Hi, we've got a new one. Several regional hospital groups are putting out tenders for driverless carts that move linen and meals, and the cart builder wants a complete steer-and-drive wheel unit from us: two driven wheels that turn together under the deck, with casters carrying the rest. Plan on 600 a year at about €1,300 each to make. The tenders score upkeep, so a hospital technician must be able to change a worn wheel without opening anything greasy, and spares should be ordinary catalogue items where possible.

The unit carries 100 kg on its wheels. It needs 31 N m at the two wheels together, 17 N m for steering, at least 0.5 m/s, and 90° of steering each way, a quarter turn within 3 s. The cart must know its steering angle at power-up. It has a 48 V battery and can spare 480 W for driving. Floors have dips and bumps of 6 mm, and one wheel may stand 8 mm higher than the other. Keep 12 mm clear of the floor, and don't mark vinyl.

The deck is fixed: its flat underside is 188 mm above the floor when loaded, with six M8 fixings in two rows 243 mm apart, at 77 mm pitch. There's a 50 mm cable hole in the middle and 60 mm of room above it. Parts that don't steer get 325 mm across and 270 mm lengthwise; parts that do may sweep a 200 mm radius. Keep it under 15 kg so that one fitter can lift it. We're a gear and machining shop with some sheet work: one welder, and tooling money for one small tool, no more.

# The design

**What the floor and the deck ask for**

100 kg puts 981 N on two tyres. With 120 mm wheels, 0.5 m/s is 80 rpm, and 31 N m is 517 N of traction. The deck stands 188 mm up, so wheels, steering, suspension and base must share that height.

Steering at a standstill decides much. On a locked axle with the tyres 58 mm from the steering axis, scrubbing takes 0.6 × 981 × 0.058 = 34 N m, twice the steering torque asked for. If the wheels can roll in opposite directions, only the 29 mm tread width scrubs, about 4 N m. The wheels therefore need independent speeds.

**One motor and a differential**

Two motors would allow that, but they need two servo drives and two reducers, which the price won't bear. I take one 400 W servo and an open differential.

A vertical servo above the axle would be compact in plan. But the 80 mm housing reaches 100 mm above the floor, which leaves 88 mm under the deck for a 98 mm motor. So the servo lies level, square to the axle, and drives through bevel gears. Its rear corner sweeps about 175 mm.

**Keeping both tyres down**

An open differential drives only as well as its lighter wheel grips. A rigid axle would lift one tyre on an 8 mm difference. The axle therefore hangs on a 10 mm shoulder screw along the way of travel and rocks 5° each way: 116 × sin 5° = 10 mm between the tyres. This pin steers with the axle; when that is turned sideways, the swing frame's tilt uses part of the 5°.

For dips, the steering unit sits on a swing frame hinged 100 mm from the steering axis. Two coil-over shocks stand about 200 mm from the hinge, so each carries 981 × 100 / 200 / 2 = 245 N. A 9 N/mm spring, 98 mm free and 85 mm long at full droop, gives that after 14 mm more compression, with the frame level. Full travel takes about 30 mm of the 35 mm stroke.

**Steering between the wheels**

The wheels sweep a 94 mm radius. A 42 mm stepper fixed to the swing frame would have to stand at least 115 mm out, which with a 20 mm pinion means a gear of 210 mm, wider than the 197 mm frame. Instead stepper and encoder ride on the turntable, 84 and 91 mm from the axis, and their gears walk round a fixed gear of 148 teeth, module 1. The stepper then fits beside the axle and never meets a wheel.

The 14:1 gearhead gives 2.5 N m: 2.5 × 148/20 × 0.92 = 17 N m. A sealed crossed roller bearing, 70 × 100 × 13 mm, sits inside the gear and takes load and tilt together. An absolute multi-turn encoder has its own gear, so the angle is known at power-up. Hard stops meet at 104°, past the 100° working range.

**A reduction that a shaft can pass through**

The servo's 1.27 N m needs about 29:1. An 18/45 bevel pair gives 2.5. A single planetary stage for the rest would leave a 5.5 mm sun inside a 57.6 mm ring, with no room for a shaft. Two stages of 3.4 allow 24 mm suns, and the total is 2.5 × 3.4 × 3.4 = 28.9. At 85% efficiency that is 31 N m.

The differential case is driven from the second carrier through a hollow quill inside both suns, and the left half shaft passes through the quill. At the 93 N m peak, each half shaft takes 46.5 N m on a 10.7 mm neck: 193 MPa in tempered 42CrMo4. The second-stage planets load their needle bearings with 93 / 3 / 0.0204 = 1,520 N at the peak, against a 2 kN rating. That is tight, but the drive's 20 N m limit, explained below, keeps it to 327 N. Before that limit is raised, the static rating has to be checked.

**Wheels that come off dry**

Each wheel runs on two sealed 6810 bearings on a spindle of the end cap. The half shaft carries torque only, through a splined hub outside. A ring of 1 mm spring wire locks it into its side gear, so that it doesn't follow the hub. Undo one M6 and six M4 screws, pull the hub, open the snap ring, and the wheel slides off while the shaft seal stays in place.

**Made in our shop**

Base, lugs, ears, swing plate and its two U-shaped frames are S355, laser cut, bent where needed and welded. Castings would need tooling we can't pay for. With one welder, the frames are bent from single strips to save seams.

Housing and end caps are turned C45, nickel plated. Suns and planets are hobbed 16MnCr5, case hardened; carriers, shafts and differential case are cut from tempered 42CrMo4 and are not hardened later; wear of the half shafts under their seals is to be tested. Turntable, saddle, rocker, motor adapter and wheel cores are 6061 aluminium to hold the mass down. The tool money goes into the tyre mould: polyurethane injected round a grooved core. That leaves none for broaches, so the ring gear and all internal splines are wire-cut.

Servo, geared stepper, encoder, shocks, bevel gears, bearings, seals and bushes are bought from catalogues; the bevel gears are bored and faced to order, and the side gears also grooved for their spring rings.

**Four cables through the middle**

Servo power, servo encoder, stepper and steering encoder each have a lead and plug. They pass through open channels in the rocker, the 46 mm bore of the saddle and a grommet sunk below the deck face. They twist between saddle and deck. A clip on the adapter takes the pull of the servo's cables.

**Building and servicing it**

The differential and crown gear go into the housing from the right, the planetary stages from the left. A shim in the right cap sets bevel backlash and one under the motor adapter sets pinion depth, so neither needs the gear train taken out. The axle is then pinned to the steering unit, which is bolted up to the swing frame. Stepper and encoder are unscrewed through a window in the swing plate, once they are steered under it; the deck covers this window, so the unit comes off the cart first.

**Check against the brief**

- 100 kg: held by the springs at ride height, but missed for lasting use. The hinge frame's welded edge sees up to 275 MPa on a bump under full traction, and such welds last only well below 100 MPa. The frame must be bent from thicker sheet and welded through its full thickness. Its thickness has to be worked out together with the swing plate's, which takes the same bending: 275 × (3.04 / 4.76)² = 112 MPa over the same width. The frame's end must also move out, as the hinge washers lie within 1 mm of its bends. The new weld is then to be tested for fatigue.
- 31 N m: not shown at the gearbox, which needs 31 / (1.27 × 28.9) = 84% efficiency, to be measured; missed on the floor. The hinge is 140 mm up, so driving toward the shocks lifts the tyres: 981 × 100 / (100 + 0.6 × 140) = 533 N remains, which passes 0.6 × 533 × 0.06 = 19 N m. The servo drive is limited to about 20 N m. Passing 31 N m would take a hinge about 23 mm up, and the servo and the floor leave no room there. Is that enough for the cart's ramps, or can the suspension have more room?
- 17 N m steering: not shown, and without margin. It takes 17 / 18.5 = 92% efficiency, to be measured at low speed; with less, the gearhead must be stronger.
- Speed: met, 0.65 m/s.
- Steering: range met, 100° each way. A quarter turn takes 2.3 s at 40°/s plus acceleration, but the stepper then runs at 690 rpm, and its torque at that speed is to be tested.
- Angle at power-up: met, the encoder is absolute over its 2.4 turns.
- 48 V, 480 W: met at the 20 N m limit, where the motor gives about 260 W. At its full 399 W, motor and drive need 83% efficiency; to be tested.
- 6 mm dips and bumps: travel met, 6.8 mm down and 8.5 mm up. In a 6 mm dip the tyres keep only a little over half their load, and traction falls with it, to about 11 N m. A softer spring with more preload has to be worked out.
- 8 mm between wheels: met straight ahead, 10 mm; missed when steered to 90°. One raised wheel then also tilts the swing frame along the axle, and 4.0 + 2.3 = 6.3° is more than the rocker's 5°. Its top must be cut lower.
- 12 mm floor clearance: met above the floor that the tyres stand on. The worst place is the servo's rear at full bump: 60 − 29.4 − 172 × sin 4.7° = 16 mm. Where only the tyres sink into a 6 mm dip, end caps of 85 mm would keep 60 − 42.5 − 6 = 11.5 mm above the floor between them, just too little. They are therefore 83 mm across: 60 − 41.5 − 6 = 12.5 mm. That leaves the tyres 0.5 mm for squash and wear together; whether this is enough is to be tested. If not, housing and caps must be slimmer.
- Deck: met, 60 + 80 + 47.8 = 188 mm, on the given fixings, with a 32 mm cable opening under the deck's hole. The cables' bend in the 60 mm above it and their life under 100° of twist each way are to be tested.
- Room: met, 294 of 325 mm across the hinge screws, about 242 of 270 mm lengthwise, and about 182 of 200 mm swept radius including suspension travel.
- 15 kg: estimated at 13.5 kg as drawn, to be weighed. The stronger hinge frame and swing plate come on top, and 15 − 13.5 = 1.5 kg is left for them.
- Non-marking tyres: to be tested on vinyl.
- Wheel change: the housing stays shut. A loose half shaft could follow the hub as it is pulled and open the seal, so a spring ring locks each shaft into its side gear; its hold against a tight hub is to be tested. Catalogue spares: met for bearings, motors and shocks; wheels, planetary gears and shafts are ours.
- €1,300: not costed; prices and shop hours have to be added up before release. Broaches for splines and ring gear would come on top of the one moulding tool and exceed the one tool allowed, so these teeth are wire-cut, which costs machine time. The single servo, stock bevel gears and cut sheet frame serve it.
- 600 a year: not shown. Eight wire-cut pieces a unit make 4,800 a year; their hours and the welder's have to be worked out.

Three more points stay open. There is no holding brake, so a cart that parks or loses power on a slope can roll away. The cart builder must fit casters with spring-applied brakes, and has yet to agree: a braked servo is some 30 to 40 mm longer, and the sweep has only 200 − 182 = 18 mm left. The steering angle is held by motor current, and only by friction and the stepper's small detent torque once a stop cuts it; the cart builder must say whether the stepper needs a brake. The steering teeth run open and need grease, just above the wheels that a technician changes; they need a guard, which isn't in the model yet.

The model that follows still has the hinge frame of 3 mm sheet and the swing plate of 4.76 mm. The stronger frame and plate, the rocker, springs and guard, the costing, your answer about the ramps and the cart builder's about the caster and steering brakes hold up its release.

design.py (build123d, millimetres) builds the pieces and their assembly, and ends with product, the parts list, where each made piece names the folder of its shop programs. Its other words: bodies: what moves as one, the first standing still; joins: how the copies of a body hold; joints: a tree, each at 0 in the pose drawn; stops: copies that meet at the end of a range; loops: pins that close a linkage; couples: gears, screws, belts and cables; springs: their two ends; cables: drawn only; order: each copy with the way it comes from, and how far; show: about six seconds of the product at work; stands: false if it is held, hung or bolted down; mounted: what a wall, door or bench holds; planet: wheels on a carrier; part_of: the larger machine; in_place: wound, tied or threaded where it sits; carries: the load of its use; yearly: how many are made in a year; spec: the ratings, loads, sizes and flows of such a product; drives: what moves each axis; tools: tool points with their payload; tolerances: datums, sizes and fits that matter, by piece. Part 1 of 3:

FILE: design.py
"""Twin-wheel steer-and-drive module for an AGV, 100 kg."""
import math

from build123d import *


def polar(radius, angle):
    return radius * math.cos(math.radians(angle)), radius * math.sin(math.radians(angle))


def circle_of(diameter, count, start=0):
    return [polar(diameter / 2, start + 360 * k / count) for k in range(count)]


def corners(x, y):
    return [(x, y), (-x, y), (-x, -y), (x, -y)]


# ---------------------------------------------------------------- shop standards
FIT = 0.04  # play of a pilot
RUN, PIVOT_PLAY = 0.06, 0.2  # play of a journal in turned pieces, and in a weldment
PRESS, PLANET_PRESS = 0.02, 0.03  # interference of m6 dowels, and of the planets' h6 pins
TIGHT, SNUG = 0.01, 0.005  # interference of a bearing in its bore and on its shaft
WHEEL_PRESS, SLIP = 0.025, 0.02  # interference of a bearing in an aluminium wheel, and play of a ring that slides on its seat
BOND = 0.03  # play of a keyed gear that is set in retaining compound
SHIM_T, END_PLAY = 0.5, 0.25  # shims are chosen at assembly, from 0.1 to 1 mm
FOIL = 0.46  # thrust rings and the adapter's shim
EDGE, CONE = 0.5, 1  # chamfer of turned edges, and length of a lead-in
PITCH = {3: 0.5, 4: 0.7, 5: 0.8, 6: 1, 8: 1.25, 10: 1.5}
CLEAR = {3: 3.4, 4: 4.5, 5: 5.5, 6: 6.6, 8: 8.5, 10: 10.5}
COUNTERBORE, SUNK, COUNTERSINK = {3: 6.5, 4: 7.4}, {3: 3.2, 4: 4.2}, {3: 6.72, 4: 8.96, 6: 13.44}
HEAD = {3: 5.5, 4: 7, 5: 8.5, 10: 16}
HEX_KEY = {3: 2.5, 4: 3, 5: 4, 10: 8}
KEY_DEPTHS = {2: (1.2, 1), 3: (1.8, 1.4), 5: (3, 2.3)}  # DIN 6885, in shaft and hub
PRESSURE_ANGLE = 20
# Involute splines, hobbed and ground on their tips on shafts, wire-cut in bores; a neck behind the teeth lets the hob run out
SPLINE_MODULE, SPLINE_ANGLE, LARGE_SPLINE, SMALL_SPLINE = 0.5, 25, 34, 24
SPLINE_TIP, SPLINE_HOLE, SPLINE_NECK = ({teeth: SPLINE_MODULE * teeth - less for teeth in (LARGE_SPLINE, SMALL_SPLINE)} for less in (0.1, 1.1, 1.3))

# ---------------------------------------------------------------- frame; y and z from the axle's middle
AXLE_HEIGHT = 117  # over the legs
HINGE_Y, HINGE_Z = 80, 100
DROOP = 4  # of the unloaded swing frame against the base: the wheels follow a dip of 7 mm
TRAVEL = 8.7  # 15 mm at the wheels; from 8 degrees on it squeezes the bump stops
SHEET, BEND_R = 3.04, 3.1
PIVOT_HOLE = 10.2  # for the M10 screws, which clamp the hinge sleeves with 25 N m and the shock sleeves with 15 N m

# Base: along from the hinge toward the shocks, up from the hinge toward the vehicle
BASE_W, BASE_T, BASE_UP, BASE_END, BASE_R = 272, 4.76, 43, 219, 3
# The vehicle face is flat, with six M8. The deck has a 50 mm hole over the grommet and 60 mm of room above it, and clamps the leads 300 mm on.
MOUNT_D, MOUNT_X, MOUNT_FIRST, MOUNT_PITCH = 9, 121.5, 22, 77
MOUNT_HOLES = [(side * MOUNT_X, MOUNT_FIRST + k * MOUNT_PITCH) for side in (-1, 1) for k in range(3)]
WINDOW = [(10, 4), (101, 4), (101, 178), (62, 178), (62, 205), (10, 205)]  # x and along; it leaves a pad for the bump stop
WINDOW_R, CABLE_ALONG, CABLE_BOSS = 8, 101, 62
GROMMET_D, GROMMET_BORE, GROMMET_WALL, GROMMET_LIP, GROMMET_SEAT = 40, 32, 2, (48, 2.2), 49  # sunk under the vehicle face
LUG_T, LUG_W, LUG_NOSE, LUG_R = 12.7, 28, 14, 8
BUSH_D, BUSH_OD, BUSH_L = 14, 16, 12
EAR_ALONG, EAR_UP, EAR_FOOT, EAR_R, EAR_OUTSIDE = 198, 27, 34, 10, 134

# Swing frame: a plate with a bent frame welded on at each end
SWING_W, SWING_T, SWING_FACE, SWING_TOP, SWING_HOLE = 197, 4.76, 94, 116, 112
SWING_BACK = SWING_FACE + SWING_T
BUMP_STOPS, BUMP_D, BUMP_H, BUMP_STUD, BUMP_PLATE = [(80, 95), (-80, 95)], 25, 10, (6, 18), 2
SWING_WINDOW, SWING_WINDOW_Y = (64, 28, 8), -90  # it saves weight behind the servo
WELD_LEG = 3
FRAME_EDGE, FRAME_END = 67, 66.5
LEG_TIP, LEG_FLANGE, LEG_R = -20, 92.5, 3
LEG_NOTCH = [(78, LEG_TIP), (62, 44), (52, 59)]  # x and y of the legs' inner edge
GUSSET = [(LEG_FLANGE, 24), (62, 42), (62, SWING_FACE)]  # -z and y of the flange's edge
FRAME_INSIDE = SWING_W / 2 - SHEET
LUG_INSIDE = BASE_W / 2 - LUG_T
HINGE_HEAD, HINGE_SHOULDER = BASE_W / 2 + 0.8, LUG_INSIDE - SHIM_T - END_PLAY  # shims set the side play
HINGE_SLEEVE = dict(outside=[(17, SWING_W / 2, HINGE_SHOULDER), (BUSH_D - PIVOT_PLAY, HINGE_SHOULDER, HINGE_HEAD)],
                    inside=[(PIVOT_HOLE, SWING_W / 2, HINGE_HEAD)], edge=0.3)

# Shocks: along their axis from the eye on the leg
SHOCK_L, SHOCK_Z, EYE_D, EYE_BORE, EYE_W, TOP_EYE_W = 125, -101.5, 19, 12.7, 11, 16
TUBE_L = TOP_EYE_W + 2.4  # the eye floats on its tube, which takes up what the weldments stray
SHOCK_X = EAR_OUTSIDE - SHEET - TUBE_L / 2
BARREL_D, BARREL_END, ROD_D, PISTON_D, PISTON_L, SHOCK_STROKE = 21, 54, 9, 15, 5, 35
COLLAR_D, COLLAR_FROM, COLLAR_TO, COLLAR_FLUTES = 32, 15, 22, 18
SPRING_D, SPRING_WIRE, SPRING_COILS, SPRING_FROM, SPRING_TO = 30, 3.2, 6, 24, 109
SPRING_FREE = 98  # 100 kg brings the swing frame level, with the vehicle face 188 over the floor
SHOCK_HEAD = SHOCK_X + EYE_W / 2 + 0.1
SHOCK_SLEEVE = dict(outside=[(15, SWING_W / 2, SHOCK_HEAD - EYE_W - 0.2), (EYE_BORE - PIVOT_PLAY, SHOCK_HEAD - EYE_W - 0.2, SHOCK_HEAD)],
                    inside=[(PIVOT_HOLE, SWING_W / 2, SHOCK_HEAD)], edge=0.2)
SHOCK_TUBE = dict(outside=[(EYE_BORE - PIVOT_PLAY, -TUBE_L / 2, TUBE_L / 2)], inside=[(8.2, -TUBE_L / 2, TUBE_L / 2)], edge=0.3)


def top_eye(swing):
    """y and z of the shocks' eye on the base, seen from the swing frame."""
    y, z = polar(math.hypot(EAR_UP, EAR_ALONG), DROOP - swing - math.degrees(math.atan2(EAR_ALONG, EAR_UP)))
    return HINGE_Y + y, HINGE_Z + z


SHOCK_Y = top_eye(0)[0] - math.sqrt(SHOCK_L ** 2 - (top_eye(0)[1] - SHOCK_Z) ** 2)
STROKE = SHOCK_L - math.dist(top_eye(TRAVEL), (SHOCK_Y, SHOCK_Z))
SHOCK_LEANS = [math.degrees(math.atan2(z - SHOCK_Z, y - SHOCK_Y)) for y, z in (top_eye(TRAVEL * k / 20) for k in range(21))]

# ---------------------------------------------------------------- steering; heights along y, plan angles from +x toward the legs
STEER_RANGE, STEER_STOP = 100, 104  # the controller's range, and where the stop pin meets its dowels
STEER_MODULE, STEER_TEETH, PINION_TEETH, MEASURING_TEETH, STEER_BACKLASH = 1, 148, 20, 34, 0.06
GEAR_FACE, GEAR_BACK, GEAR_TOP = 76, 88, 100
SLEW_D, SLEW_OD, SLEW_W, SLEW_FRONT, SLEW_SHOULDER = 70, 100, 13, 82, 92  # sealed crossed roller bearing
SLEW_BACK, SLEW_PROUD = SLEW_FRONT + SLEW_W, 0.25  # both rings stand proud of their seats, to be clamped
GEAR_FLOOR, SEAT_END = SLEW_FRONT + SLEW_PROUD, SLEW_BACK - SLEW_PROUD
# The gear is the bearing's housing: the outer ring lies between its shoulder and a turned clamp ring
STEERING_GEAR = dict(outside=[(STEER_MODULE * (STEER_TEETH + 2), GEAR_FACE, GEAR_BACK), (136, GEAR_BACK, SWING_FACE), (SWING_HOLE - 0.6, SWING_FACE, GEAR_TOP)],
                     inside=[(137, GEAR_FACE, GEAR_FLOOR), (SLEW_OD, GEAR_FLOOR, SLEW_BACK), (SLEW_SHOULDER, SLEW_BACK, GEAR_TOP)], edge=0.3)
CLAMP_FACE, CLAMP_HOLES, CLAMP_THREAD = 75, circle_of(108, 8, 22.5), 8
CLAMP_RING = dict(outside=[(118, CLAMP_FACE, SLEW_FRONT)], inside=[(SLEW_SHOULDER, CLAMP_FACE, SLEW_FRONT)])
STOP_CIRCLE, STOP_D, STOP_L, STOP_FROM, STOP_PIN_L = 127, 6, 20, 77, 14
STOP_SEAT = STOP_D + 0.3  # the stop dowels also clock the gear on the swing plate
GEAR_HOLES = circle_of(STOP_CIRCLE, 10)
STOP_PIN = polar(STOP_CIRCLE / 2, 90)
STOP_HOLES = [polar(STOP_CIRCLE / 2, 90 + side * (STEER_STOP + 2 * math.degrees(math.asin(STOP_D / STOP_CIRCLE)))) for side in (-1, 1)]

# Turntable: stepper and encoder ride on it, and their gears walk round the fixed steering gear
TABLE_D, TABLE_FACE, TABLE_T, TABLE_BORE = 138, 66, 7.94, 75
TABLE_BACK = TABLE_FACE + TABLE_T
NOTCH_X, NOTCH_W, NOTCH_R = 50, 40, 8  # room for a wheel that rocks up
STEPPER_ANGLE, ENCODER_ANGLE = 101.5, 72
STEPPER_TURN = STEPPER_ANGLE - 135  # one corner points away from the steering axis
STEPPER_AT = polar(STEER_MODULE * (STEER_TEETH + PINION_TEETH) / 2, STEPPER_ANGLE)
ENCODER_AT = polar(STEER_MODULE * (STEER_TEETH + MEASURING_TEETH) / 2, ENCODER_ANGLE)
STEPPER_PAD, ENCODER_PAD = 24, 20
STEPPER_W, STEPPER_L, STEPPER_CAP, STEPPER_SCREWS = 42, 48, 9, 31
GEARHEAD_L, GEARHEAD_PILOT, GEARHEAD_CIRCLE, GEARHEAD_SHAFT, GEARHEAD_REACH, GEARHEAD_RATIO = 50, 26, 35, 10, 27, 14
STEPPER_REAR = -GEARHEAD_L - STEPPER_L
ENCODER_D, ENCODER_L, ENCODER_PILOT, ENCODER_CIRCLE, ENCODER_SHAFT, ENCODER_FLAT, ENCODER_THREAD = 38, 35, 20, 30, 6, 2.5, 6
LEAD_D, LEAD_OUT, TIE_Y = 7, 25, 2  # the stepper's wrapped leads
GEARHEAD_THREADS = circle_of(GEARHEAD_CIRCLE, 4, STEPPER_ANGLE - STEPPER_TURN)
GEARHEAD_HOLES = [(STEPPER_AT[0] + x, STEPPER_AT[1] + y) for x, y in circle_of(GEARHEAD_CIRCLE, 4, STEPPER_ANGLE)]
ENCODER_HOLES = [(ENCODER_AT[0] + x, ENCODER_AT[1] + y) for x, y in circle_of(ENCODER_CIRCLE, 3, ENCODER_ANGLE)]
# Stepper and encoder are steered under a window in the swing plate to be changed; the gearhead's inner screw is reached through the gear.
SERVICE_ANGLE, SERVICE_D = 126, 50
SERVICE_AT = polar(87, SERVICE_ANGLE)
KEY_HOLE = polar(math.hypot(*STEPPER_AT) - GEARHEAD_CIRCLE / 2, SERVICE_ANGLE)
PINION_SCREW, PINION_KEY, MEASURING_SCREW = 72.5, 82, 85.5
STEERING_PINION = dict(outside=[(17, 69, GEAR_FACE), (STEER_MODULE * (PINION_TEETH + 2), GEAR_FACE, GEAR_BACK + 1)],
                       inside=[(GEARHEAD_SHAFT, 69, GEAR_BACK + 1)], edge=0.3)
MEASURING_GEAR = dict(outside=[(STEER_MODULE * (MEASURING_TEETH + 2), GEAR_FACE, 82), (14, 82, 89)],
                      inside=[(ENCODER_SHAFT, GEAR_FACE, 89)], edge=0.3)

# Rocker: the axle hangs on a pin along the way of travel, so that both wheels bear on any floor and at any steering angle
ROCK, ROCKER_Y, ROCKER_PIN, ROCKER_STUD, ROCKER_HEAD = 5, 48, (10, 70), (8, 13), (16, 7)  # shoulder screw ISO 7379
ROCKER_W, ROCKER_L, ROCKER_R, ROCKER_FOOT, ROCKER_FLOOR, CHANNEL_X, CHANNEL_W, SPOT_D = 62, 44, 2, 36, 41, 17, 16, 9  # the cables pass in its channels
ROCKER_BUSH, BUSH_FLANGE = (10, 12, 9), (18, 1)
BUSH_CHAMFER = BUSH_FLANGE[1]  # it clears the bend of the bushes' flanges
ROCKER_HOLES = corners(12, 9)
ROCKER_DOWELS = [(x, 0) for x, _ in ROCKER_HOLES[:2]]
DOWEL_D, DOWEL_L, ROCKER_DOWEL_L = 4, 12, 10
DOWEL_SLIP, DOWEL_FREE = DOWEL_D + 0.03, DOWEL_D + 0.1

# Saddle: its two cheeks hold the rocker's pin; it carries the turntable, and leads the cables through the steering bearing
SADDLE_FOOT, SADDLE_FLANGE, SADDLE_D, SADDLE_W, SADDLE_BORE = 38, 62, 92, 82, 46
SADDLE = dict(outside=[(SADDLE_D, SADDLE_FOOT, TABLE_FACE), (TABLE_BORE - FIT, TABLE_FACE, SLEW_FRONT), (SLEW_D, SLEW_FRONT, SEAT_END)],
              inside=[(SADDLE_BORE, SADDLE_FOOT, SEAT_END)])
CHEEK_W, CHEEK_GAP, CHEEK_OUT = 20, ROCKER_L + 2 * BUSH_FLANGE[1] + 0.2, 37
CHEEK_FACE, PIN_DEPTH = Plane((0, -CHEEK_OUT, ROCKER_Y), x_dir=(1, 0, 0), z_dir=(0, -1, 0)), ROCKER_PIN[1] - 0.2  # the shoulder seats before the head
# The rocker's top edges are its stops, under the saddle's flange
ROCKER_TOP = ROCKER_Y + (SADDLE_FLANGE - ROCKER_Y - polar(ROCKER_W / 2, ROCK)[1]) / math.cos(math.radians(ROCK))
TABLE_CIRCLE = 83.5
TABLE_HOLES = circle_of(TABLE_CIRCLE, 4, 45)
TABLE_DOWEL = polar(TABLE_CIRCLE / 2, 60)
RETAINER_TOP, RETAINER_HOLES, RETAINER_THREAD = 103, circle_of(58, 8), 9  # its brim roofs the bearing over
RETAINER = dict(outside=[(79, SLEW_BACK, GEAR_TOP + 1), (106, GEAR_TOP + 1, RETAINER_TOP)], inside=[(SADDLE_BORE, SLEW_BACK, RETAINER_TOP)])

# ---------------------------------------------------------------- servo and adapter; heights along z
SERVO_FACE, SERVO_L, SERVO_W, SERVO_BODY_W, SERVO_FLANGE, SERVO_SEAM, SERVO_CAP = 74, 98, 60, 59, 7, 77.5, 80.5
SERVO_PILOT, SERVO_SHAFT, SERVO_REACH, SERVO_KEY, SERVO_KEY_SIZE = 50, 14, 30, 61, (5, 16)  # standard 60 mm servo flange
SERVO_HOLES = circle_of(70, 4, 45)
SERVO_THREAD = 10
OUTLETS = [(-12, 60), (12, 82)]  # x and height of the power and encoder outlets
OUTLET_Y, ENCODER_OUTLET = 35.3, 42
ADAPTER_W, ADAPTER_R, ADAPTER_FROM, ADAPTER_BEVEL, ADAPTER_SLOPE, LEAD_IN = 59, 4, 44.5, 3.5, 30, 0.3
NECK_W, NECK_D, NECK_SEAT, SPIGOT_D, SPIGOT_END = 48, 40, 34.5, 28, 30
NECK_FACE = NECK_SEAT + FOIL  # a shim of 0.3 to 0.76 sets the pinion's depth
ADAPTER_HOLES, ADAPTER_SCREW_SEAT = corners(19.5, 16), 50
ACCESS_D, ACCESS_Z = 5, 50.5  # for the key of the input set screw
LOW_BEARING, HIGH_BEARING = (12, 24, 6), (25, 37, 7)  # 6901 and 6805; their own seals keep the grease from the access hole
LOW_TOP, ROOM_FLOOR, HIGH_SEAT, PILOT_FLOOR = SPIGOT_END + LOW_BEARING[2], 39, 60, SERVO_FACE - 3.5
HIGH_TOP = HIGH_SEAT + HIGH_BEARING[2]
ADAPTER_BORES = [(LOW_BEARING[1] - TIGHT, SPIGOT_END, LOW_TOP), (20.5, LOW_TOP, ROOM_FLOOR), (33, ROOM_FLOOR, HIGH_SEAT),
                 (HIGH_BEARING[1] - TIGHT, HIGH_SEAT, PILOT_FLOOR), (SERVO_PILOT, PILOT_FLOOR, SERVO_FACE)]
NOSE_D, NOSE_KEY, NOSE_KEY_SIZE, INPUT_D, INPUT_COLLAR, INPUT_END, RUN_OUT_D = 8, 25.2, (2, 8), 23.5, 28.5, 70, 6
INPUT_SHAFT = dict(outside=[(NOSE_D - BOND, 20.2, SPIGOT_END + 0.2), (LOW_BEARING[0] + SNUG, SPIGOT_END + 0.2, ROOM_FLOOR + 1), (INPUT_D, ROOM_FLOOR + 1, HIGH_SEAT - CONE),
                            (HIGH_BEARING[0] + SNUG, HIGH_SEAT - CONE, HIGH_TOP), (INPUT_COLLAR, HIGH_TOP, INPUT_END)],
                   inside=[(SERVO_SHAFT, SERVO_FACE - SERVO_REACH - 0.5, INPUT_END)], edge=0.4)

# ---------------------------------------------------------------- axle; lengths from its middle outward
HOUSING_D, HOUSING_END, HOUSING_BORE, HOUSING_SHOWN = 80, 40, 60, 32
RING_D, RING_FROM, RING_FLANGE = 65, 15, 37
HOUSING = dict(outside=[(HOUSING_D - FIT, -RING_FLANGE, HOUSING_END)], inside=[(RING_D, -RING_FLANGE, -RING_FROM), (HOUSING_BORE, -RING_FROM, RING_FROM), (RING_D, RING_FROM, HOUSING_END)])
NECK_FLAT, ROCKER_FLAT = NECK_W + 0.4, ROCKER_W + 0.6
CAP_HOLES, CAP_THREAD_END = circle_of(72.5, 6, 30), 29
# The gear train runs in a 6805 in each cap. A wave washer in the left one presses it against a shim in the right one, which sets the bevel backlash.
CASE_BEARING, CASE_STOP, WAVE_H, WAVE_T, CASE_SHOULDER = (25, 37, 7), 56, 1.7, 0.4, 28.5
COVER_SEAT, CARRIER_SEAT = (CASE_STOP - behind - CASE_BEARING[2] for behind in (SHIM_T, WAVE_H))
CASE_END = COVER_SEAT + CASE_BEARING[2]
# Each wheel runs on two sealed 6810 on its cap's spindle; the half shafts carry torque alone
WHEEL_BEARING, WHEEL_SEATS = (50, 65, 7), (51, 61)
WHEEL_SHIM = WHEEL_SEATS[1] + WHEEL_BEARING[2]
CLIP_GROOVE, CLIP_SLOT, CLIP_T, CLIP_WALL = 48.8, 1.6, 1.5, 2.3  # snap ring SW 50
CLIP_END = WHEEL_SHIM + SHIM_T + CLIP_T
SEAL, SEAL_SEAT = (20, 35, 7), 59  # DIN 3760
CAP_FLOOR, CAP_FACE, CAP_END = 47.5, 50.5, 72  # caps, adapter and the screws in the housing are bedded in liquid sealant; it is greased for life
END_CAP = dict(outside=[(83, HOUSING_SHOWN, CAP_FACE), (54, CAP_FACE, WHEEL_SEATS[0]), (WHEEL_BEARING[0] - SLIP, WHEEL_SEATS[0], CAP_END)],
               inside=[(HOUSING_D, HOUSING_SHOWN, HOUSING_END), (63, HOUSING_END, CAP_FLOOR), (CASE_BEARING[1] + SLIP, CAP_FLOOR, CASE_STOP), (30, CASE_STOP, SEAL_SEAT),
                       (SEAL[1], SEAL_SEAT, SEAL_SEAT + SEAL[2]), (41, SEAL_SEAT + SEAL[2], CAP_END)])

# Bevel pair, then two planetary stages in one internal gear
BEVEL_MODULE, BEVEL_TEETH, CROWN_TEETH, BEVEL_FACE, CROWN_BACK, CROWN_BORE, CROWN_KEY, CROWN_KEY_SIZE = 1.25, 18, 45, 9, 15, 32, 9.5, (3, 10)
MODULE, SUN_TEETH, PLANET_TEETH, BACKLASH = 0.8, 30, 21, 0.05
RING_TEETH = SUN_TEETH + 2 * PLANET_TEETH
STAGE_RATIO = 1 + RING_TEETH / SUN_TEETH
RATIO = CROWN_TEETH / BEVEL_TEETH * STAGE_RATIO ** 2  # 28.9
PLANET_HOLES = circle_of(MODULE * (SUN_TEETH + PLANET_TEETH), 3)
NEEDLE, PLANET_GAP, PIN_L, SUN_L, CARRIER_T, CARRIER_D = (6, 10, 8), 0.34, 14, 14.5, 6, 54  # HK0608
# Each planet runs between a hard thrust ring and a hard washer on its pin
THRUST_RINGS = {"First thrust ring": (33, RING_D - 0.4), "Second thrust ring": (26.2, 55.4)}  # bore and outside
PLANETS_1 = RING_FROM + FOIL + PLANET_GAP
CARRIER_1 = PLANETS_1 + NEEDLE[2] + SHIM_T
PLANETS_2 = CARRIER_1 + CARRIER_T + FOIL + PLANET_GAP
CARRIER_2 = PLANETS_2 + NEEDLE[2] + SHIM_T
SUN_SOCKET = MODULE * (SUN_TEETH - 2)
SUN = dict(outside=[(MODULE * (SUN_TEETH + 2), 0, SUN_L)], inside=[(17.2, 0, SUN_L)], edge=0.3)
PLANET = dict(outside=[(MODULE * (PLANET_TEETH + 2), 0, NEEDLE[2])], inside=[(NEEDLE[1] - TIGHT, 0, NEEDLE[2])], edge=0.3)  # N6, for the drawn cup
RING_END = RING_FROM + FOIL + 0.24  # the left cap's screws clamp its flange
INTERNAL_GEAR = dict(outside=[(RING_D - FIT, RING_END, RING_FLANGE), (HOUSING_D - FIT, RING_FLANGE, HOUSING_END)], inside=[(MODULE * (RING_TEETH - 2), RING_END, HOUSING_END)])
FIRST_CARRIER = dict(outside=[(CARRIER_D, CARRIER_1, CARRIER_1 + CARRIER_T)], inside=[(SUN_SOCKET, CARRIER_1, CARRIER_1 + CARRIER_T)])
SECOND_CARRIER = dict(outside=[(CARRIER_D, CARRIER_2, CARRIER_2 + CARRIER_T), (CASE_SHOULDER, CARRIER_2 + CARRIER_T, CARRIER_SEAT), (CASE_BEARING[0] + SNUG, CARRIER_SEAT, CASE_END)],
                      inside=[(SPLINE_HOLE[LARGE_SPLINE], CARRIER_2, CASE_END)])
HUB_BEARING, HUB_SEATS, HUB_END = (17, 26, 5), (-9, 8), 16.5  # 6803
HUB_SHOULDER = HUB_SEATS[1] + HUB_BEARING[2]
CROWN_HUB = dict(outside=[(CROWN_BORE - 0.4, -RING_FROM, 3), (CROWN_BORE - BOND, 3, CROWN_BACK), (40, CROWN_BACK, HUB_END)],
                 inside=[(SUN_SOCKET, -RING_FROM, HUB_SEATS[0]), (HUB_BEARING[1] - TIGHT, HUB_SEATS[0], HUB_END)], edge=0.3)
HUB_SPACER = dict(outside=[(HUB_BEARING[1] - 0.1, HUB_SEATS[0] + HUB_BEARING[2], HUB_SEATS[1])], inside=[(23, HUB_SEATS[0] + HUB_BEARING[2], HUB_SEATS[1])], edge=0.2)

# Differential and half shafts; the case is driven by a quill that passes through both suns
DIFF_AT, DIFF_D, DIFF_BORE, CROSS_PIN, COVER_D, COVER_T = 31.5, 58.5, 46.5, (6, 57.5), 61.5, 3
DIFF_MODULE, SIDE_TEETH, SPIDER_TEETH, DIFF_FACE, DIFF_SHIFT, SIDE_BACK, SIDE_FRONT, SPIDER_BACK = 1.5, 30, 12, 8, 0.3, 11.5, 3.5, 24
SIDE_HUB, SIDE_HUB_END, DIFF_PLAY = 17, 15.5, 0.1  # the side gears' hubs run in the case and hold their shims
DIFF_FLOOR, DIFF_SPLIT = (DIFF_AT + way * (SIDE_BACK + SHIM_T + DIFF_PLAY) for way in (-1, 1))
SPIDER_POCKET = (2 * (SPIDER_BACK + SHIM_T + DIFF_PLAY), 23, 4.2)  # flat seats for the spiders' washers
DIFF_HOLES, DIFF_THREAD = circle_of((DIFF_D + DIFF_BORE) / 2, 4, 45), 8
QUILL_D, QUILL_NECK, QUILL_BORE, QUILL_SPLINE = SPLINE_TIP[LARGE_SPLINE], SPLINE_NECK[LARGE_SPLINE], 12.2, 45
SIDE_SEAT = DIFF_AT - SIDE_HUB_END - 0.5
DIFFERENTIAL_CASE = dict(outside=[(QUILL_D, -CASE_END, -QUILL_SPLINE), (QUILL_NECK, CONE - QUILL_SPLINE, -CARRIER_2 - (QUILL_D - QUILL_NECK) / 2),  # the carrier seats on this cone
                                  (QUILL_D, -CARRIER_2, HUB_SEATS[0] - CONE), (HUB_BEARING[0] + SNUG, HUB_SEATS[0] - CONE, HUB_SHOULDER), (19.5, HUB_SHOULDER, HUB_SHOULDER + 0.5),
                                  (23, HUB_SHOULDER + 0.5, HUB_END + 0.5), (DIFF_D - FIT, HUB_END + 0.5, DIFF_SPLIT)],
                         inside=[(QUILL_BORE, -CASE_END, SIDE_SEAT), (SIDE_HUB, SIDE_SEAT, DIFF_FLOOR), (DIFF_BORE, DIFF_FLOOR, DIFF_SPLIT)], edge=0.3)
COVER_FACE, COVER_SKIRT = DIFF_SPLIT + COVER_T, DIFF_AT - CROSS_PIN[0] / 2  # the skirt keeps the cross pin in
DIFFERENTIAL_COVER = dict(outside=[(COVER_D, COVER_SKIRT, COVER_FACE), (CASE_SHOULDER, COVER_FACE, COVER_SEAT), (CASE_BEARING[0] + SNUG, COVER_SEAT, CASE_END)],
                          inside=[(DIFF_D, COVER_SKIRT, DIFF_SPLIT), (SIDE_HUB, DIFF_SPLIT, CASE_END)], edge=0.3)
SHAFT_TIP, SHAFT_TRACK, SHAFT_SPLINE, SHAFT_END, SHAFT_THREAD = 3.8, (59.5, 63.5), 71.5, 77.5, 13
# A spring ring locks each half shaft into its side gear: bore, outside and wire; it sits behind a lip at the shaft's tip, in a groove that lets it close
SHAFT_RING, SHAFT_RING_LIP, SHAFT_RING_FLOOR = (9.7, 11.7, 1), 1.4, 8.9
SHAFT_RING_AT = SHAFT_TIP + SHAFT_RING_LIP
SHAFT_RING_GROOVE = (SHAFT_RING_AT - 0.2, SHAFT_RING_AT + SHAFT_RING[2] + 0.5)  # in the side gear
WHEEL_END = [(SEAL[0], *SHAFT_TRACK), (SPLINE_NECK[LARGE_SPLINE], SHAFT_TRACK[1], SHAFT_SPLINE - CONE), (SPLINE_TIP[LARGE_SPLINE], SHAFT_SPLINE, SHAFT_END)]
SHORT_SHAFT, LONG_SHAFT = (dict(outside=[(SPLINE_TIP[SMALL_SPLINE], middle + SHAFT_TIP, middle + SIDE_HUB_END),
                                         (SPLINE_NECK[SMALL_SPLINE], middle + SIDE_HUB_END + CONE, CASE_END + 0.5), *WHEEL_END], inside=[]) for middle in (DIFF_AT, -DIFF_AT))

# Wheels: each is driven by a splined hub on its outer side, and comes off with the housing shut
WHEEL_D, WHEEL_IN, WHEEL_OUT, TREAD_R, CORE_D = 120, 43.5, 72.5, 2.5, 105
WHEEL_PILOT, WHEEL_WEB, WHEEL_RIM, WHEEL_FLANGE, WHEEL_BOSS = 86, 73, 74.5, 76, 78
WHEEL_HOLES, WHEEL_THREAD = circle_of(75, 6, 30), 8
RIM_GROOVES, RIM_GROOVE_W, RIM_GROOVE_D = (48, 64), 4, 102  # they key the tyre on
WHEEL_FLOOR, HOLLOW_CIRCLE, HOLLOW_W, HOLLOW_END = 52, 80, 8, 61
HUB_WASHER_D, HUB_WASHER_T = 26, 4.76
WHEEL_BORE, WHEEL_SHOULDER = WHEEL_BEARING[1] - WHEEL_PRESS, WHEEL_SEATS[0] + WHEEL_BEARING[2]
WHEEL_CORE = dict(outside=[(CORE_D, WHEEL_IN, WHEEL_OUT), (92, WHEEL_OUT, WHEEL_RIM)],
                  inside=[(99, WHEEL_IN, WHEEL_IN + 1.5), (HOLLOW_CIRCLE + HOLLOW_W + 0.4, WHEEL_IN + 1.5, WHEEL_FLOOR), (WHEEL_BORE, WHEEL_FLOOR, WHEEL_SHOULDER),
                          (61, WHEEL_SHOULDER, WHEEL_SEATS[1]), (WHEEL_BORE, WHEEL_SEATS[1], WHEEL_SHIM), (67, WHEEL_SHIM, WHEEL_WEB), (WHEEL_PILOT, WHEEL_WEB, WHEEL_RIM)],
                  edge=0.3, bonded=True)  # the knurl on its rim is drawn plain
WHEEL_HUB = dict(outside=[(21.5, SHAFT_TRACK[1], WHEEL_WEB), (WHEEL_PILOT - FIT, WHEEL_WEB, WHEEL_FLANGE), (HUB_WASHER_D, WHEEL_FLANGE, WHEEL_BOSS)],
                 inside=[(SPLINE_HOLE[LARGE_SPLINE], SHAFT_TRACK[1], WHEEL_BOSS)], edge=0.3)

WRAP_D, WRAP_T, WRAP_PITCH, WRAP_GAP = 15.5, 1.2, 22, 1.5
BUNDLE = Spline((-48, 182, 80), (-104, 188, 51), (-150, 177, 25), (-184, 129, 18), (-196, 88, 15), (-203, 50, 9.5), (-205, 35, 8.3), (-207, 20, 8))
PLUG_PLACES = [(-268, 62, 12, 225, 24), (-244, 18, 9.5, 234, 19), (-211.2, 9.5, 7.5, 262.4, 15), (-192, -45, 7.5, 275, 15)]  # place, heading and diameter
PLUG_BOOT = 30
# A P-clip on the adapter grips the servo's cables; all four twist between the saddle and the vehicle's clamp
BAND_W, BAND_T, BAND_BEND, BAND_HOLE, LINER_T, LINER_W = 12, 0.8, 1.5, 5.3, 1.5, 14.4
BAND_LEGS = 2 * BAND_T + 0.2
CLIP_D, CLIP_SCREW, CLIP_RUN, CLIP_ARC, CLIP_THREAD = 13, 14, 6.2, 290, 8.5  # bundle, from it to the screw, and the liner's run and arc
CABLE_X, CABLE_SPREAD = 16, 4.2
# Place and heading of each cable beside a cheek and in the saddle's bore, by its side (-1 from the servo, 1 from the legs) and whether it lies on top
CABLE_BENDS = {(-1, False): [((-18, 43, 26), (-1, 7, -7)), ((-12, 67, 3), (3, 9, -4))], (-1, True): [((-15, 51, 26), (1, 6, -8)), ((-11, 68, 10), (3, 9, -3))],
               (1, True): [((15, 48, -34), (-1, 2, 10)), ((11, 68, -8), (-3, 9, 4))], (1, False): [((22, 45, -26), (-2, 3, 9)), ((12, 66, -1), (-3, 9, 3))]}
CLIP_HOLE = Plane((CLIP_SCREW - CABLE_X, ADAPTER_W / 2, 54.5), x_dir=(1, 0, 0), z_dir=(0, 1, 0))

UP = (Align.CENTER, Align.CENTER, Align.MIN)
DOWN = (Align.CENTER, Align.CENTER, Align.MAX)


# ---------------------------------------------------------------- features
def skin(steps, edge, way):
    """Diameter and height along turned steps, their sharp edges chamfered; way is 1 outside and -1 in a bore. A cone joins steps that stand apart."""
    points = []
    for k, (d, low, high) in enumerate(steps):
        for z, along, beside in ((low, 1, steps[k - 1:k] if k else []), (high, -1, steps[k + 1:k + 2])):
            ledge = way * (d - beside[0][0]) / 2 if beside else math.inf
            c = min(edge, 0.4 * ledge, 0.4 * (high - low))
            if beside and z not in beside[0][1:]:
                corner = [(d, z)]
            elif 0 < ledge < 0.3:  # a seat is entered over a cone
                corner = [(beside[0][0], z), (d, z + along * CONE)]
            elif c > 0 and high - low > EDGE:
                corner = [(d - 2 * way * c, z), (d, z + along * c)]
            else:
                corner = [(d, z)]
            points += [p for p in corner[::along] if p not in points[-1:]]
    return points


def skins(outside, inside, edge=EDGE, bonded=False):
    """The outer and inner line of a turned piece; a blind bore opens at the top, and a bonded rim keeps its edges."""
    outer, inner = skin(outside, 0 if bonded else edge, 1), skin(inside, edge, -1)
    if not inside:
        inner = [(0, outer[0][1]), (0, outer[-1][1])]
    elif inside[0][1] > outside[0][1]:
        inner = [(0, outer[0][1]), (0, inside[0][1]), inside[0][:2], *inner[2:]]
    return outer, inner


def half_section(points):
    """A sketch to revolve about Z, from diameters and heights."""
    with BuildSketch(Plane.XZ) as section:
        with BuildLine():
            Polyline([(d / 2, z) for d, z in points], close=True)
        make_face()
    return section.sketch


def turned(**steps):
    outer, inner = skins(**steps)
    return half_section(outer + inner[::-1])


def hole(d, depth):
    Cylinder(d / 2, depth, align=DOWN, mode=Mode.SUBTRACT)


def tapped_hole(d, depth):
    """A blind thread, with its core hole two pitches deeper."""
    hole(d, depth)
    hole(d - PITCH[d], depth + 2 * PITCH[d])


def below(z):
    """A face that looks toward -Z, with x kept and y turned over."""
    return Plane((0, 0, z), x_dir=(1, 0, 0), z_dir=(0, 0, -1))


def beside(angle, radius, z):
    """A plane on the side of a round piece, with its x along the piece's axis."""
    return Plane((*polar(radius, angle), z), x_dir=(0, 0, 1), z_dir=(*polar(1, angle), 0))


def key_floor(angle, d, z, width):
    return beside(angle, d / 2 - KEY_DEPTHS[width][0], z)


def key_seat(angle, d, z, width, length):
    with BuildSketch(key_floor(angle, d, z, width)) as seat:
        SlotOverall(length, width)
    return seat.sketch


def keyway(d, width, z=0):
    with BuildSketch(Plane.XY.offset(z)) as way:
        Rectangle(d / 2 + KEY_DEPTHS[width][1], width, align=(Align.MIN, Align.CENTER))
    return way.sketch


def ring(bore, d, low, high):
    """The section of a plain ring or groove, to revolve about Z."""
    return half_section([(bore, low), (d, low), (d, high), (bore, high)])


def flank(module, teeth, backlash, addendum=1, dedendum=1.25, shift=0, angle=PRESSURE_ANGLE):
    """Radius and half angle of an involute tooth at its root, middle and tip; its flank is the arc through them."""
    alpha, pitch = math.radians(angle), module * teeth / 2
    half = (module * (math.pi / 2 + 2 * shift * math.tan(alpha)) - backlash) / (2 * pitch) + math.tan(alpha) - alpha
    radii = [pitch + module * (shift + h) for h in (-dedendum, min(0, addendum - 0.5), addendum)]
    rolls = [math.sqrt(max(r / pitch / math.cos(alpha), 1) ** 2 - 1) for r in radii]
    return [(r, math.degrees(half - t + math.atan(t))) for r, t in zip(radii, rolls)]


def toothed(side, teeth, z=0):
    """A wheel's outline from one flank; a tooth stands on +X."""
    step = 360 / teeth
    (root, wide), (tip, narrow) = side[0], side[-1]
    edges = []
    for at in (k * step for k in range(teeth)):
        for arc in ([(r, at - a) for r, a in side], [(tip, at + a) for a in (-narrow, 0, narrow)],
                    [(r, at + a) for r, a in side[::-1]], [(root, at + a) for a in (wide, step / 2, step - wide)]):
            edges.append(Edge.make_three_point_arc(*[(*polar(r, a), z) for r, a in arc]))
    return Face(Wire(edges))


def tooth_gaps(module, teeth, backlash, z, angle=PRESSURE_ANGLE):
    """What the hob takes off a blank."""
    rim = Wire.make_circle(module * (teeth / 2 + 3), Plane.XY.offset(z))
    return Face(rim, [toothed(flank(module, teeth, backlash, addendum=1.1, angle=angle), teeth, z).outer_wire()])


def hob_spline(teeth, low, high):
    """A gap lies on +X."""
    extrude(tooth_gaps(SPLINE_MODULE, teeth, BACKLASH, low, SPLINE_ANGLE).rotate(Axis.Z, 180 / teeth), high - low, dir=(0, 0, 1), mode=Mode.SUBTRACT)


def spline_socket(teeth, z=0):
    return toothed(SPLINE_FLANKS[teeth], teeth, z).rotate(Axis.Z, 180 / teeth)


def wire_cut_spline(teeth, low, high):
    extrude(spline_socket(teeth, low), high - low, dir=(0, 0, 1), mode=Mode.SUBTRACT)


SPLINE_FLANKS = {teeth: flank(SPLINE_MODULE, teeth, BACKLASH - FIT, addendum=0.1, dedendum=1, angle=SPLINE_ANGLE) for teeth in SPLINE_TIP}
SOCKET_FLANK = flank(MODULE, SUN_TEETH, BACKLASH - FIT, addendum=1.15, dedendum=0.9)
RING_FLANK = flank(MODULE, RING_TEETH, -BACKLASH, addendum=1.25, dedendum=0.9)


def bevel_blank(module, teeth, mate, face, back, boss, front=None):
    """Half section of a bevel gear whose cone starts at the origin."""
    cone, far = math.atan2(teeth, mate), module * math.hypot(teeth, mate) / 2

    def at(along, out):
        return 2 * (along * math.sin(cone) + out * math.cos(cone)), along * math.cos(cone) - out * math.sin(cone)

    toe, heel = at(far - face, -1.2 * module), at(far, (boss - module * teeth) / 2 / math.cos(cone))
    nose = [(0, front), (0.8 * toe[0], front), (0.8 * toe[0], toe[1])] if front else [(0, toe[1])]
    return half_section([*nose, toe, at(far - face, 1.6 * module), at(far, 1.6 * module), heel, (boss, back), (0, back)])


def bevel_teeth(module, teeth, mate, back, shift=0):
    """Two sections across the cone of a straight bevel gear's teeth."""
    cone, far = math.atan2(teeth, mate), module * math.hypot(teeth, mate) / 2
    side = [(r * math.cos(cone) / (far / math.cos(cone) - r * math.sin(cone)), a / math.cos(cone))
            for r, a in flank(module, teeth / math.cos(cone), BACKLASH, shift=shift, dedendum=1.2)]
    return [toothed([(slope * z, a) for slope, a in side], teeth, z) for z in (back / 5, back + 1)]


def channel(web, end, z):
    """Section of a U of sheet as wide as the swing plate, from its web to the end of its flanges."""
    way, half = math.copysign(1, end - web), SWING_W / 2
    with BuildSketch(Plane.XY.offset(z)) as section:
        for inset, mode in ((0, Mode.ADD), (SHEET, Mode.SUBTRACT)):
            with Locations((0, web + way * (inset + half))):
                RectangleRounded(SWING_W - 2 * inset, SWING_W, BEND_R + SHEET - inset, mode=mode)
        with Locations((0, end + way * SWING_W)):
            Rectangle(2 * SWING_W, 2 * SWING_W, mode=Mode.SUBTRACT)
    return section.sketch


def belt(circles):
    """The outline that a belt takes round circles (centre, radius), given anticlockwise."""
    with BuildSketch() as outline:
        points = []
        for (a, ra), (b, rb) in zip(circles, circles[1:] + circles[:1]):
            normal = math.degrees(math.atan2(b[1] - a[1], b[0] - a[0]) - math.acos((ra - rb) / math.dist(a, b)))
            points += [Vector(a) + polar(ra, normal), Vector(b) + polar(rb, normal)]
        Polygon(*points, align=None)
        for centre, radius in circles:
            with Locations(centre):
                Circle(radius)
    return outline.sketch


# ---------------------------------------------------------------- base and swing frame
def make_base_plate():
    with BuildSketch() as window:
        Polygon(*WINDOW, align=None)
        with Locations((0, CABLE_ALONG)):
            Circle(CABLE_BOSS / 2, mode=Mode.SUBTRACT)
        fillet(window.vertices(), WINDOW_R)
        mirror(about=Plane.YZ)
    with BuildPart() as plate:
        with BuildSketch() as outline:
            with Locations((0, -LUG_W / 2)):
                Rectangle(BASE_W, BASE_END + LUG_W / 2, align=(Align.CENTER, Align.MIN))
            fillet(outline.vertices().group_by(Axis.Y)[-1], BASE_R)
            with Locations(MOUNT_HOLES):
                Circle(MOUNT_D / 2, mode=Mode.SUBTRACT)
            add(window.sketch, mode=Mode.SUBTRACT)
        extrude(amount=BASE_T)
        with Locations((0, CABLE_ALONG, BASE_T)):
            CounterBoreHole(GROMMET_D / 2, GROMMET_SEAT / 2, BASE_T - GROMMET_WALL)
    return plate.part


def make_hinge_lug():
    with BuildPart() as lug:
        with BuildSketch() as outline:
            with Locations((0, -LUG_NOSE)):
                Rectangle(LUG_W, LUG_NOSE + BASE_UP, align=(Align.CENTER, Align.MIN))
            fillet(outline.vertices().group_by(Axis.Y)[0], LUG_R)
            Circle(BUSH_OD / 2, mode=Mode.SUBTRACT)
        extrude(amount=LUG_T)
    return lug.part


def make_shock_ear():
    rise = BASE_UP - EAR_UP
    lean = math.atan2(rise, EAR_FOOT / 2) - math.acos(EAR_R / math.hypot(rise, EAR_FOOT / 2))
    x, y = polar(EAR_R, math.degrees(lean))
    with BuildPart() as ear:
        with BuildSketch():
            with BuildLine():
                Polyline((x, y), (EAR_FOOT / 2, rise), (-EAR_FOOT / 2, rise), (-x, y))
                ThreePointArc((-x, y), (0, -EAR_R), (x, y))
            make_face()
            Circle(CLEAR[8] / 2, mode=Mode.SUBTRACT)
        extrude(amount=SHEET, dir=(0, 0, 1))
    return ear.part


def make_swing_plate():
    with BuildPart() as plate:
        with BuildSketch():
            with Locations((0, (AXLE_HEIGHT - SWING_TOP) / 2)):
                RectangleRounded(SWING_W, AXLE_HEIGHT + SWING_TOP, BEND_R + SHEET)
            Circle(SWING_HOLE / 2, mode=Mode.SUBTRACT)
            with Locations(GEAR_HOLES):
                Circle(CLEAR[5] / 2, mode=Mode.SUBTRACT)
            with Locations(STOP_HOLES):
                Circle(STOP_SEAT / 2, mode=Mode.SUBTRACT)
            with Locations(SERVICE_AT):
                Circle(SERVICE_D / 2, mode=Mode.SUBTRACT)
            with Locations((0, SWING_WINDOW_Y)):
                RectangleRounded(*SWING_WINDOW, mode=Mode.SUBTRACT)
            with Locations(BUMP_STOPS):
                Circle(CLEAR[BUMP_STUD[0]] / 2, mode=Mode.SUBTRACT)
        extrude(amount=SWING_T)
    return plate.part


def make_hinge_frame():
    with BuildPart() as frame:
        extrude(channel(-SWING_TOP, -FRAME_END, FRAME_EDGE), amount=SWING_FACE - FRAME_EDGE)
        with Locations(Plane.YZ * Pos(-HINGE_Z, HINGE_Y)):
            Hole(PIVOT_HOLE / 2)
    return frame.part


def make_leg_frame():
    notch = LEG_NOTCH + [(-x, y) for x, y in LEG_NOTCH[::-1]]
    with BuildPart() as frame:
        extrude(channel(AXLE_HEIGHT, GUSSET[-1][0], LEG_TIP), amount=SWING_FACE - LEG_TIP)
        with BuildSketch(Plane.XZ) as web:
            Polygon(*notch, align=None)
        extrude(amount=-AXLE_HEIGHT, mode=Mode.SUBTRACT)
        with BuildSketch(Plane.YZ):
            Polygon((LEG_FLANGE, LEG_TIP), *GUSSET[:2], (GUSSET[1][0], LEG_TIP), align=None)
        extrude(amount=SWING_W, both=True, mode=Mode.SUBTRACT)
        across = [e for e in frame.edges() if abs(e.length - SHEET) < 1e-6 and e.center().Z < SWING_FACE - 1]
        fillet([e for e in across if abs(e.center().X) < FRAME_INSIDE - BEND_R - 1 or e.center().Y < LEG_FLANGE + 1], LEG_R)
        with Locations(Plane.YZ * Pos(-SHOCK_Z, SHOCK_Y)):
            Hole(PIVOT_HOLE / 2)
    return frame.part


def make_hinge_sleeve():
    with BuildPart() as sleeve:
        revolve(turned(**HINGE_SLEEVE), Axis.Z)
    return sleeve.part


def make_shock_sleeve():
    with BuildPart() as sleeve:
        revolve(turned(**SHOCK_SLEEVE), Axis.Z)
    return sleeve.part


def make_shock_tube():
    with BuildPart() as tube:
        revolve(turned(**SHOCK_TUBE), Axis.Z)
    return tube.part


# ---------------------------------------------------------------- steering
def make_steering_gear():
    with BuildPart() as gear:
        revolve(turned(**STEERING_GEAR), Axis.Z)
        with Locations(below(GEAR_FLOOR)), Locations(CLAMP_HOLES):
            tapped_hole(4, CLAMP_THREAD)
        with Locations(GEAR_HOLES):
            Hole(5 / 2)
        with Locations(STOP_HOLES):
            Hole((STOP_D - PRESS) / 2)
        with Locations(KEY_HOLE):
            Hole(COUNTERBORE[4] / 2)
        extrude(tooth_gaps(STEER_MODULE, STEER_TEETH, STEER_BACKLASH, GEAR_FACE), GEAR_BACK - GEAR_FACE, dir=(0, 0, 1), mode=Mode.SUBTRACT)
    return gear.part


def make_clamp_ring():
    with BuildPart() as clamp:
        revolve(turned(**CLAMP_RING), Axis.Z)
        with Locations(below(CLAMP_FACE)), Locations(CLAMP_HOLES):
            CounterBoreHole(CLEAR[4] / 2, COUNTERBORE[4] / 2, SUNK[4])
    return clamp.part

def make_turntable():
    with BuildPart() as table:
        extrude(belt([((0, 0), TABLE_D / 2), (ENCODER_AT, ENCODER_PAD), (STEPPER_AT, STEPPER_PAD)]), amount=TABLE_T)
        with BuildSketch():
            with PolarLocations(NOTCH_X + NOTCH_W / 2, 2):
                RectangleRounded(NOTCH_W, NOTCH_W, NOTCH_R)
        extrude(amount=TABLE_T, mode=Mode.SUBTRACT)
        for places, d in (([(0, 0)], TABLE_BORE), ([STEPPER_AT], GEARHEAD_PILOT), ([ENCODER_AT], ENCODER_PILOT),
                          (TABLE_HOLES, 4), ([TABLE_DOWEL], DOWEL_D - PRESS), ([STOP_PIN], STOP_D - PRESS)):
            with Locations(places):
                Hole(d / 2)
        with Locations((0, 0, TABLE_T)):
            for places, screw in ((GEARHEAD_HOLES, 4), (ENCODER_HOLES, 3)):
                with Locations(places):
                    CounterBoreHole(CLEAR[screw] / 2, COUNTERBORE[screw] / 2, SUNK[screw])
    return table.part


def make_saddle():
    with BuildPart() as saddle:
        revolve(turned(**SADDLE), Axis.Z)
        with BuildSketch(Plane.XY.offset(SADDLE_FOOT)):  # all but the cheeks
            Circle(SADDLE_D)
            with Locations((0, -CHEEK_OUT)):
                Rectangle(CHEEK_W, SADDLE_D, align=(Align.CENTER, Align.MIN), mode=Mode.SUBTRACT)
            Rectangle(SADDLE_D, CHEEK_GAP)
        extrude(amount=SADDLE_FLANGE - SADDLE_FOOT, mode=Mode.SUBTRACT)
        Box(SADDLE_W, 2 * SADDLE_D, SEAT_END, align=UP, mode=Mode.INTERSECT)  # flats clear the wheels
        with Locations(CHEEK_FACE):
            hole(ROCKER_PIN[0], PIN_DEPTH)
            hole(ROCKER_STUD[0], SADDLE_D)
        for places, d in ((TABLE_HOLES, CLEAR[4]), ([TABLE_DOWEL], DOWEL_SLIP)):
            with Locations(places):
                Hole(d / 2)
        with Locations((0, 0, SEAT_END)), Locations(RETAINER_HOLES):
            tapped_hole(4, RETAINER_THREAD)
    return saddle.part


def make_rocker():
    with BuildPart() as rocker:
        with BuildSketch(Plane.XY.offset(ROCKER_FOOT)):
            RectangleRounded(ROCKER_W, ROCKER_L, ROCKER_R)
        extrude(amount=ROCKER_TOP - ROCKER_FOOT)
        with Locations((0, 0, ROCKER_FLOOR)):
            with Locations((-CHANNEL_X, 0), (CHANNEL_X, 0)):
                Box(CHANNEL_W, ROCKER_L, ROCKER_TOP, align=UP, mode=Mode.SUBTRACT)
            with Locations(ROCKER_HOLES):
                Cylinder(SPOT_D / 2, ROCKER_TOP, align=UP, mode=Mode.SUBTRACT)
                hole(CLEAR[5], ROCKER_FLOOR)
            with Locations(ROCKER_DOWELS):
                hole(DOWEL_FREE, ROCKER_FLOOR)
        with Locations(CHEEK_FACE):
            Hole(ROCKER_BUSH[1] / 2)
        chamfer(rocker.edges().filter_by(GeomType.CIRCLE).filter_by(lambda e: abs(e.radius - ROCKER_BUSH[1] / 2) < 1e-6), BUSH_CHAMFER)
    return rocker.part


def make_bearing_retainer():
    with BuildPart() as retainer:
        revolve(turned(**RETAINER), Axis.Z)
        with Locations((0, 0, RETAINER_TOP)), Locations(RETAINER_HOLES):
            CounterBoreHole(CLEAR[4] / 2, COUNTERBORE[4] / 2, SUNK[4])
    return retainer.part


def make_steering_pinion():
    _, (_, low, high) = STEERING_PINION["outside"]
    with BuildPart() as pinion:
        revolve(turned(**STEERING_PINION), Axis.Z)
        extrude(tooth_gaps(STEER_MODULE, PINION_TEETH, STEER_BACKLASH, low), high - low, dir=(0, 0, 1), mode=Mode.SUBTRACT)
        extrude(keyway(GEARHEAD_SHAFT, 3), amount=high, mode=Mode.SUBTRACT)
        with Locations(beside(180, PINION_TEETH, PINION_SCREW)):
            hole(3, PINION_TEETH)
    return pinion.part


def make_measuring_gear():
    (_, low, high), _ = MEASURING_GEAR["outside"]
    with BuildPart() as gear:
        revolve(turned(**MEASURING_GEAR), Axis.Z)
        extrude(tooth_gaps(STEER_MODULE, MEASURING_TEETH, STEER_BACKLASH, low), high - low, dir=(0, 0, 1), mode=Mode.SUBTRACT)
        with Locations(beside(0, MEASURING_TEETH, MEASURING_SCREW)):
            hole(3, MEASURING_TEETH)
    return gear.part


# ---------------------------------------------------------------- axle
def make_axle_housing():
    with BuildPart() as housing:
        revolve(turned(**HOUSING), Axis.Z)
        for angle, height, length in ((90, NECK_SEAT, NECK_FLAT), (0, ROCKER_FOOT, ROCKER_FLAT)):
            with Locations(beside(angle, height, 0)):
                Box(length, HOUSING_D, HOUSING_D, align=UP, mode=Mode.SUBTRACT)
        with Locations(beside(90, NECK_SEAT, 0)):
            hole(SPIGOT_D, NECK_SEAT)
            with Locations(ADAPTER_HOLES):
                hole(4, NECK_SEAT)
        with Locations(beside(0, ROCKER_FOOT, 0)):
            with Locations(ROCKER_HOLES):
                hole(5, ROCKER_FOOT)
            with Locations(ROCKER_DOWELS):
                hole(DOWEL_D - PRESS, ROCKER_FOOT)
        for face, end in ((Plane.XY.offset(HOUSING_END), HOUSING_END), (below(-RING_FLANGE), RING_FLANGE)):
            with Locations(face), Locations(CAP_HOLES):
                tapped_hole(4, end - CAP_THREAD_END)
    return housing.part


def make_end_cap():
    with BuildPart() as cap:
        revolve(turned(**END_CAP), Axis.Z)
        revolve(ring(CLIP_GROOVE, WHEEL_BEARING[0], CLIP_END - CLIP_SLOT, CLIP_END), Axis.Z, mode=Mode.SUBTRACT)
        with Locations((0, 0, CAP_FACE)), Locations(CAP_HOLES):
            CounterBoreHole(CLEAR[4] / 2, COUNTERBORE[4] / 2, SUNK[4], CAP_FACE - HOUSING_END)
    return cap.part


def make_motor_adapter():
    with BuildPart() as adapter:
        with BuildSketch(Plane.XY.offset(ADAPTER_FROM)):
            RectangleRounded(ADAPTER_W, ADAPTER_W, ADAPTER_R)
        extrude(amount=SERVO_FACE - ADAPTER_FROM)
        with BuildSketch(Plane.YZ) as side:  # the bevels run straight across
            with Locations((0, ADAPTER_FROM)):
                Rectangle(ADAPTER_W, SERVO_FACE, align=(Align.CENTER, Align.MIN))
            foot = side.edges().sort_by(Axis.Y)[0]
            chamfer(foot.vertices(), ADAPTER_BEVEL * math.tan(math.radians(ADAPTER_SLOPE)), ADAPTER_BEVEL, reference=foot)
        extrude(amount=ADAPTER_W, both=True, mode=Mode.INTERSECT)
        with BuildSketch(Plane.XY.offset(NECK_FACE)):
            RectangleRounded(NECK_W, NECK_D, ADAPTER_R)
        extrude(amount=ADAPTER_FROM - NECK_FACE)
        with Locations((0, 0, SPIGOT_END)):
            Cylinder((SPIGOT_D - FIT) / 2, NECK_FACE - SPIGOT_END, align=UP)
        for d, low, high in ADAPTER_BORES:
            with Locations((0, 0, high)):
                hole(d, high - low)
        with Locations((0, 0, SERVO_FACE)):
            with Locations(SERVO_HOLES):
                tapped_hole(5, SERVO_THREAD)
            with Locations(ADAPTER_HOLES):
                CounterBoreHole(CLEAR[4] / 2, COUNTERBORE[4] / 2, SERVO_FACE - ADAPTER_SCREW_SEAT)
        with Locations(beside(-90, ADAPTER_W / 2, ACCESS_Z)):
            hole(ACCESS_D, ADAPTER_W / 2)
        with Locations(CLIP_HOLE):
            tapped_hole(5, CLIP_THREAD)
        lead_ins = [e for e in adapter.edges().filter_by(GeomType.CIRCLE)
                    if abs(e.arc_center.Z - SPIGOT_END) < 1e-6 or (abs(e.arc_center.Z - PILOT_FLOOR) < 1e-6 and abs(2 * e.radius - HIGH_BEARING[1]) < EDGE)]
        chamfer(lead_ins, LEAD_IN)
    return adapter.part


def make_adapter_shim():
    with BuildPart() as shim:
        with BuildSketch():
            RectangleRounded(NECK_W - 0.4, NECK_D - 0.4, ADAPTER_R)
            Circle((SPIGOT_D + 0.4) / 2, mode=Mode.SUBTRACT)
            with Locations(ADAPTER_HOLES):
                Circle(CLEAR[4] / 2, mode=Mode.SUBTRACT)
        extrude(amount=FOIL)
    return shim.part


def make_input_shaft():
    with BuildPart() as shaft:
        revolve(turned(**INPUT_SHAFT), Axis.Z)
        extrude(key_seat(0, NOSE_D, NOSE_KEY, *NOSE_KEY_SIZE), amount=NOSE_D, mode=Mode.SUBTRACT)
        extrude(keyway(SERVO_SHAFT, SERVO_KEY_SIZE[0], ACCESS_Z), amount=INPUT_END - ACCESS_Z, mode=Mode.SUBTRACT)
        with Locations(beside(0, INPUT_D, ACCESS_Z)):  # the keyway runs out into this hole
            hole(RUN_OUT_D, INPUT_D)
        with Locations(beside(180, INPUT_D, ACCESS_Z)):
            hole(4, INPUT_D)
    return shaft.part


def make_crown_hub():
    with BuildPart() as hub:
        revolve(turned(**CROWN_HUB), Axis.Z)
        extrude(toothed(SOCKET_FLANK, SUN_TEETH, -RING_FROM), RING_FROM + HUB_SEATS[0], dir=(0, 0, 1), mode=Mode.SUBTRACT)
        extrude(key_seat(90, CROWN_BORE, CROWN_KEY, *CROWN_KEY_SIZE), amount=3, mode=Mode.SUBTRACT)
    return hub.part


def make_hub_spacer():
    with BuildPart() as spacer:
        revolve(turned(**HUB_SPACER), Axis.Z)
    return spacer.part


def make_sun_gear():
    with BuildPart() as sun:
        revolve(turned(**SUN), Axis.Z)
        extrude(tooth_gaps(MODULE, SUN_TEETH, BACKLASH, 0), SUN_L, dir=(0, 0, 1), mode=Mode.SUBTRACT)
    return sun.part


def make_planet_gear():
    with BuildPart() as planet:
        revolve(turned(**PLANET), Axis.Z)
        extrude(tooth_gaps(MODULE, PLANET_TEETH, BACKLASH, 0), NEEDLE[2], dir=(0, 0, 1), mode=Mode.SUBTRACT)
    return planet.part


def make_internal_gear():
    with BuildPart() as gear:
        revolve(turned(**INTERNAL_GEAR), Axis.Z)
        extrude(toothed(RING_FLANK, RING_TEETH), HOUSING_END, dir=(0, 0, 1), mode=Mode.SUBTRACT)
        with Locations(CAP_HOLES):
            Hole(CLEAR[4] / 2)
    return gear.part


def make_first_thrust_ring():
    return make_washer(*THRUST_RINGS["First thrust ring"], FOIL)


def make_second_thrust_ring():
    return make_washer(*THRUST_RINGS["Second thrust ring"], FOIL)
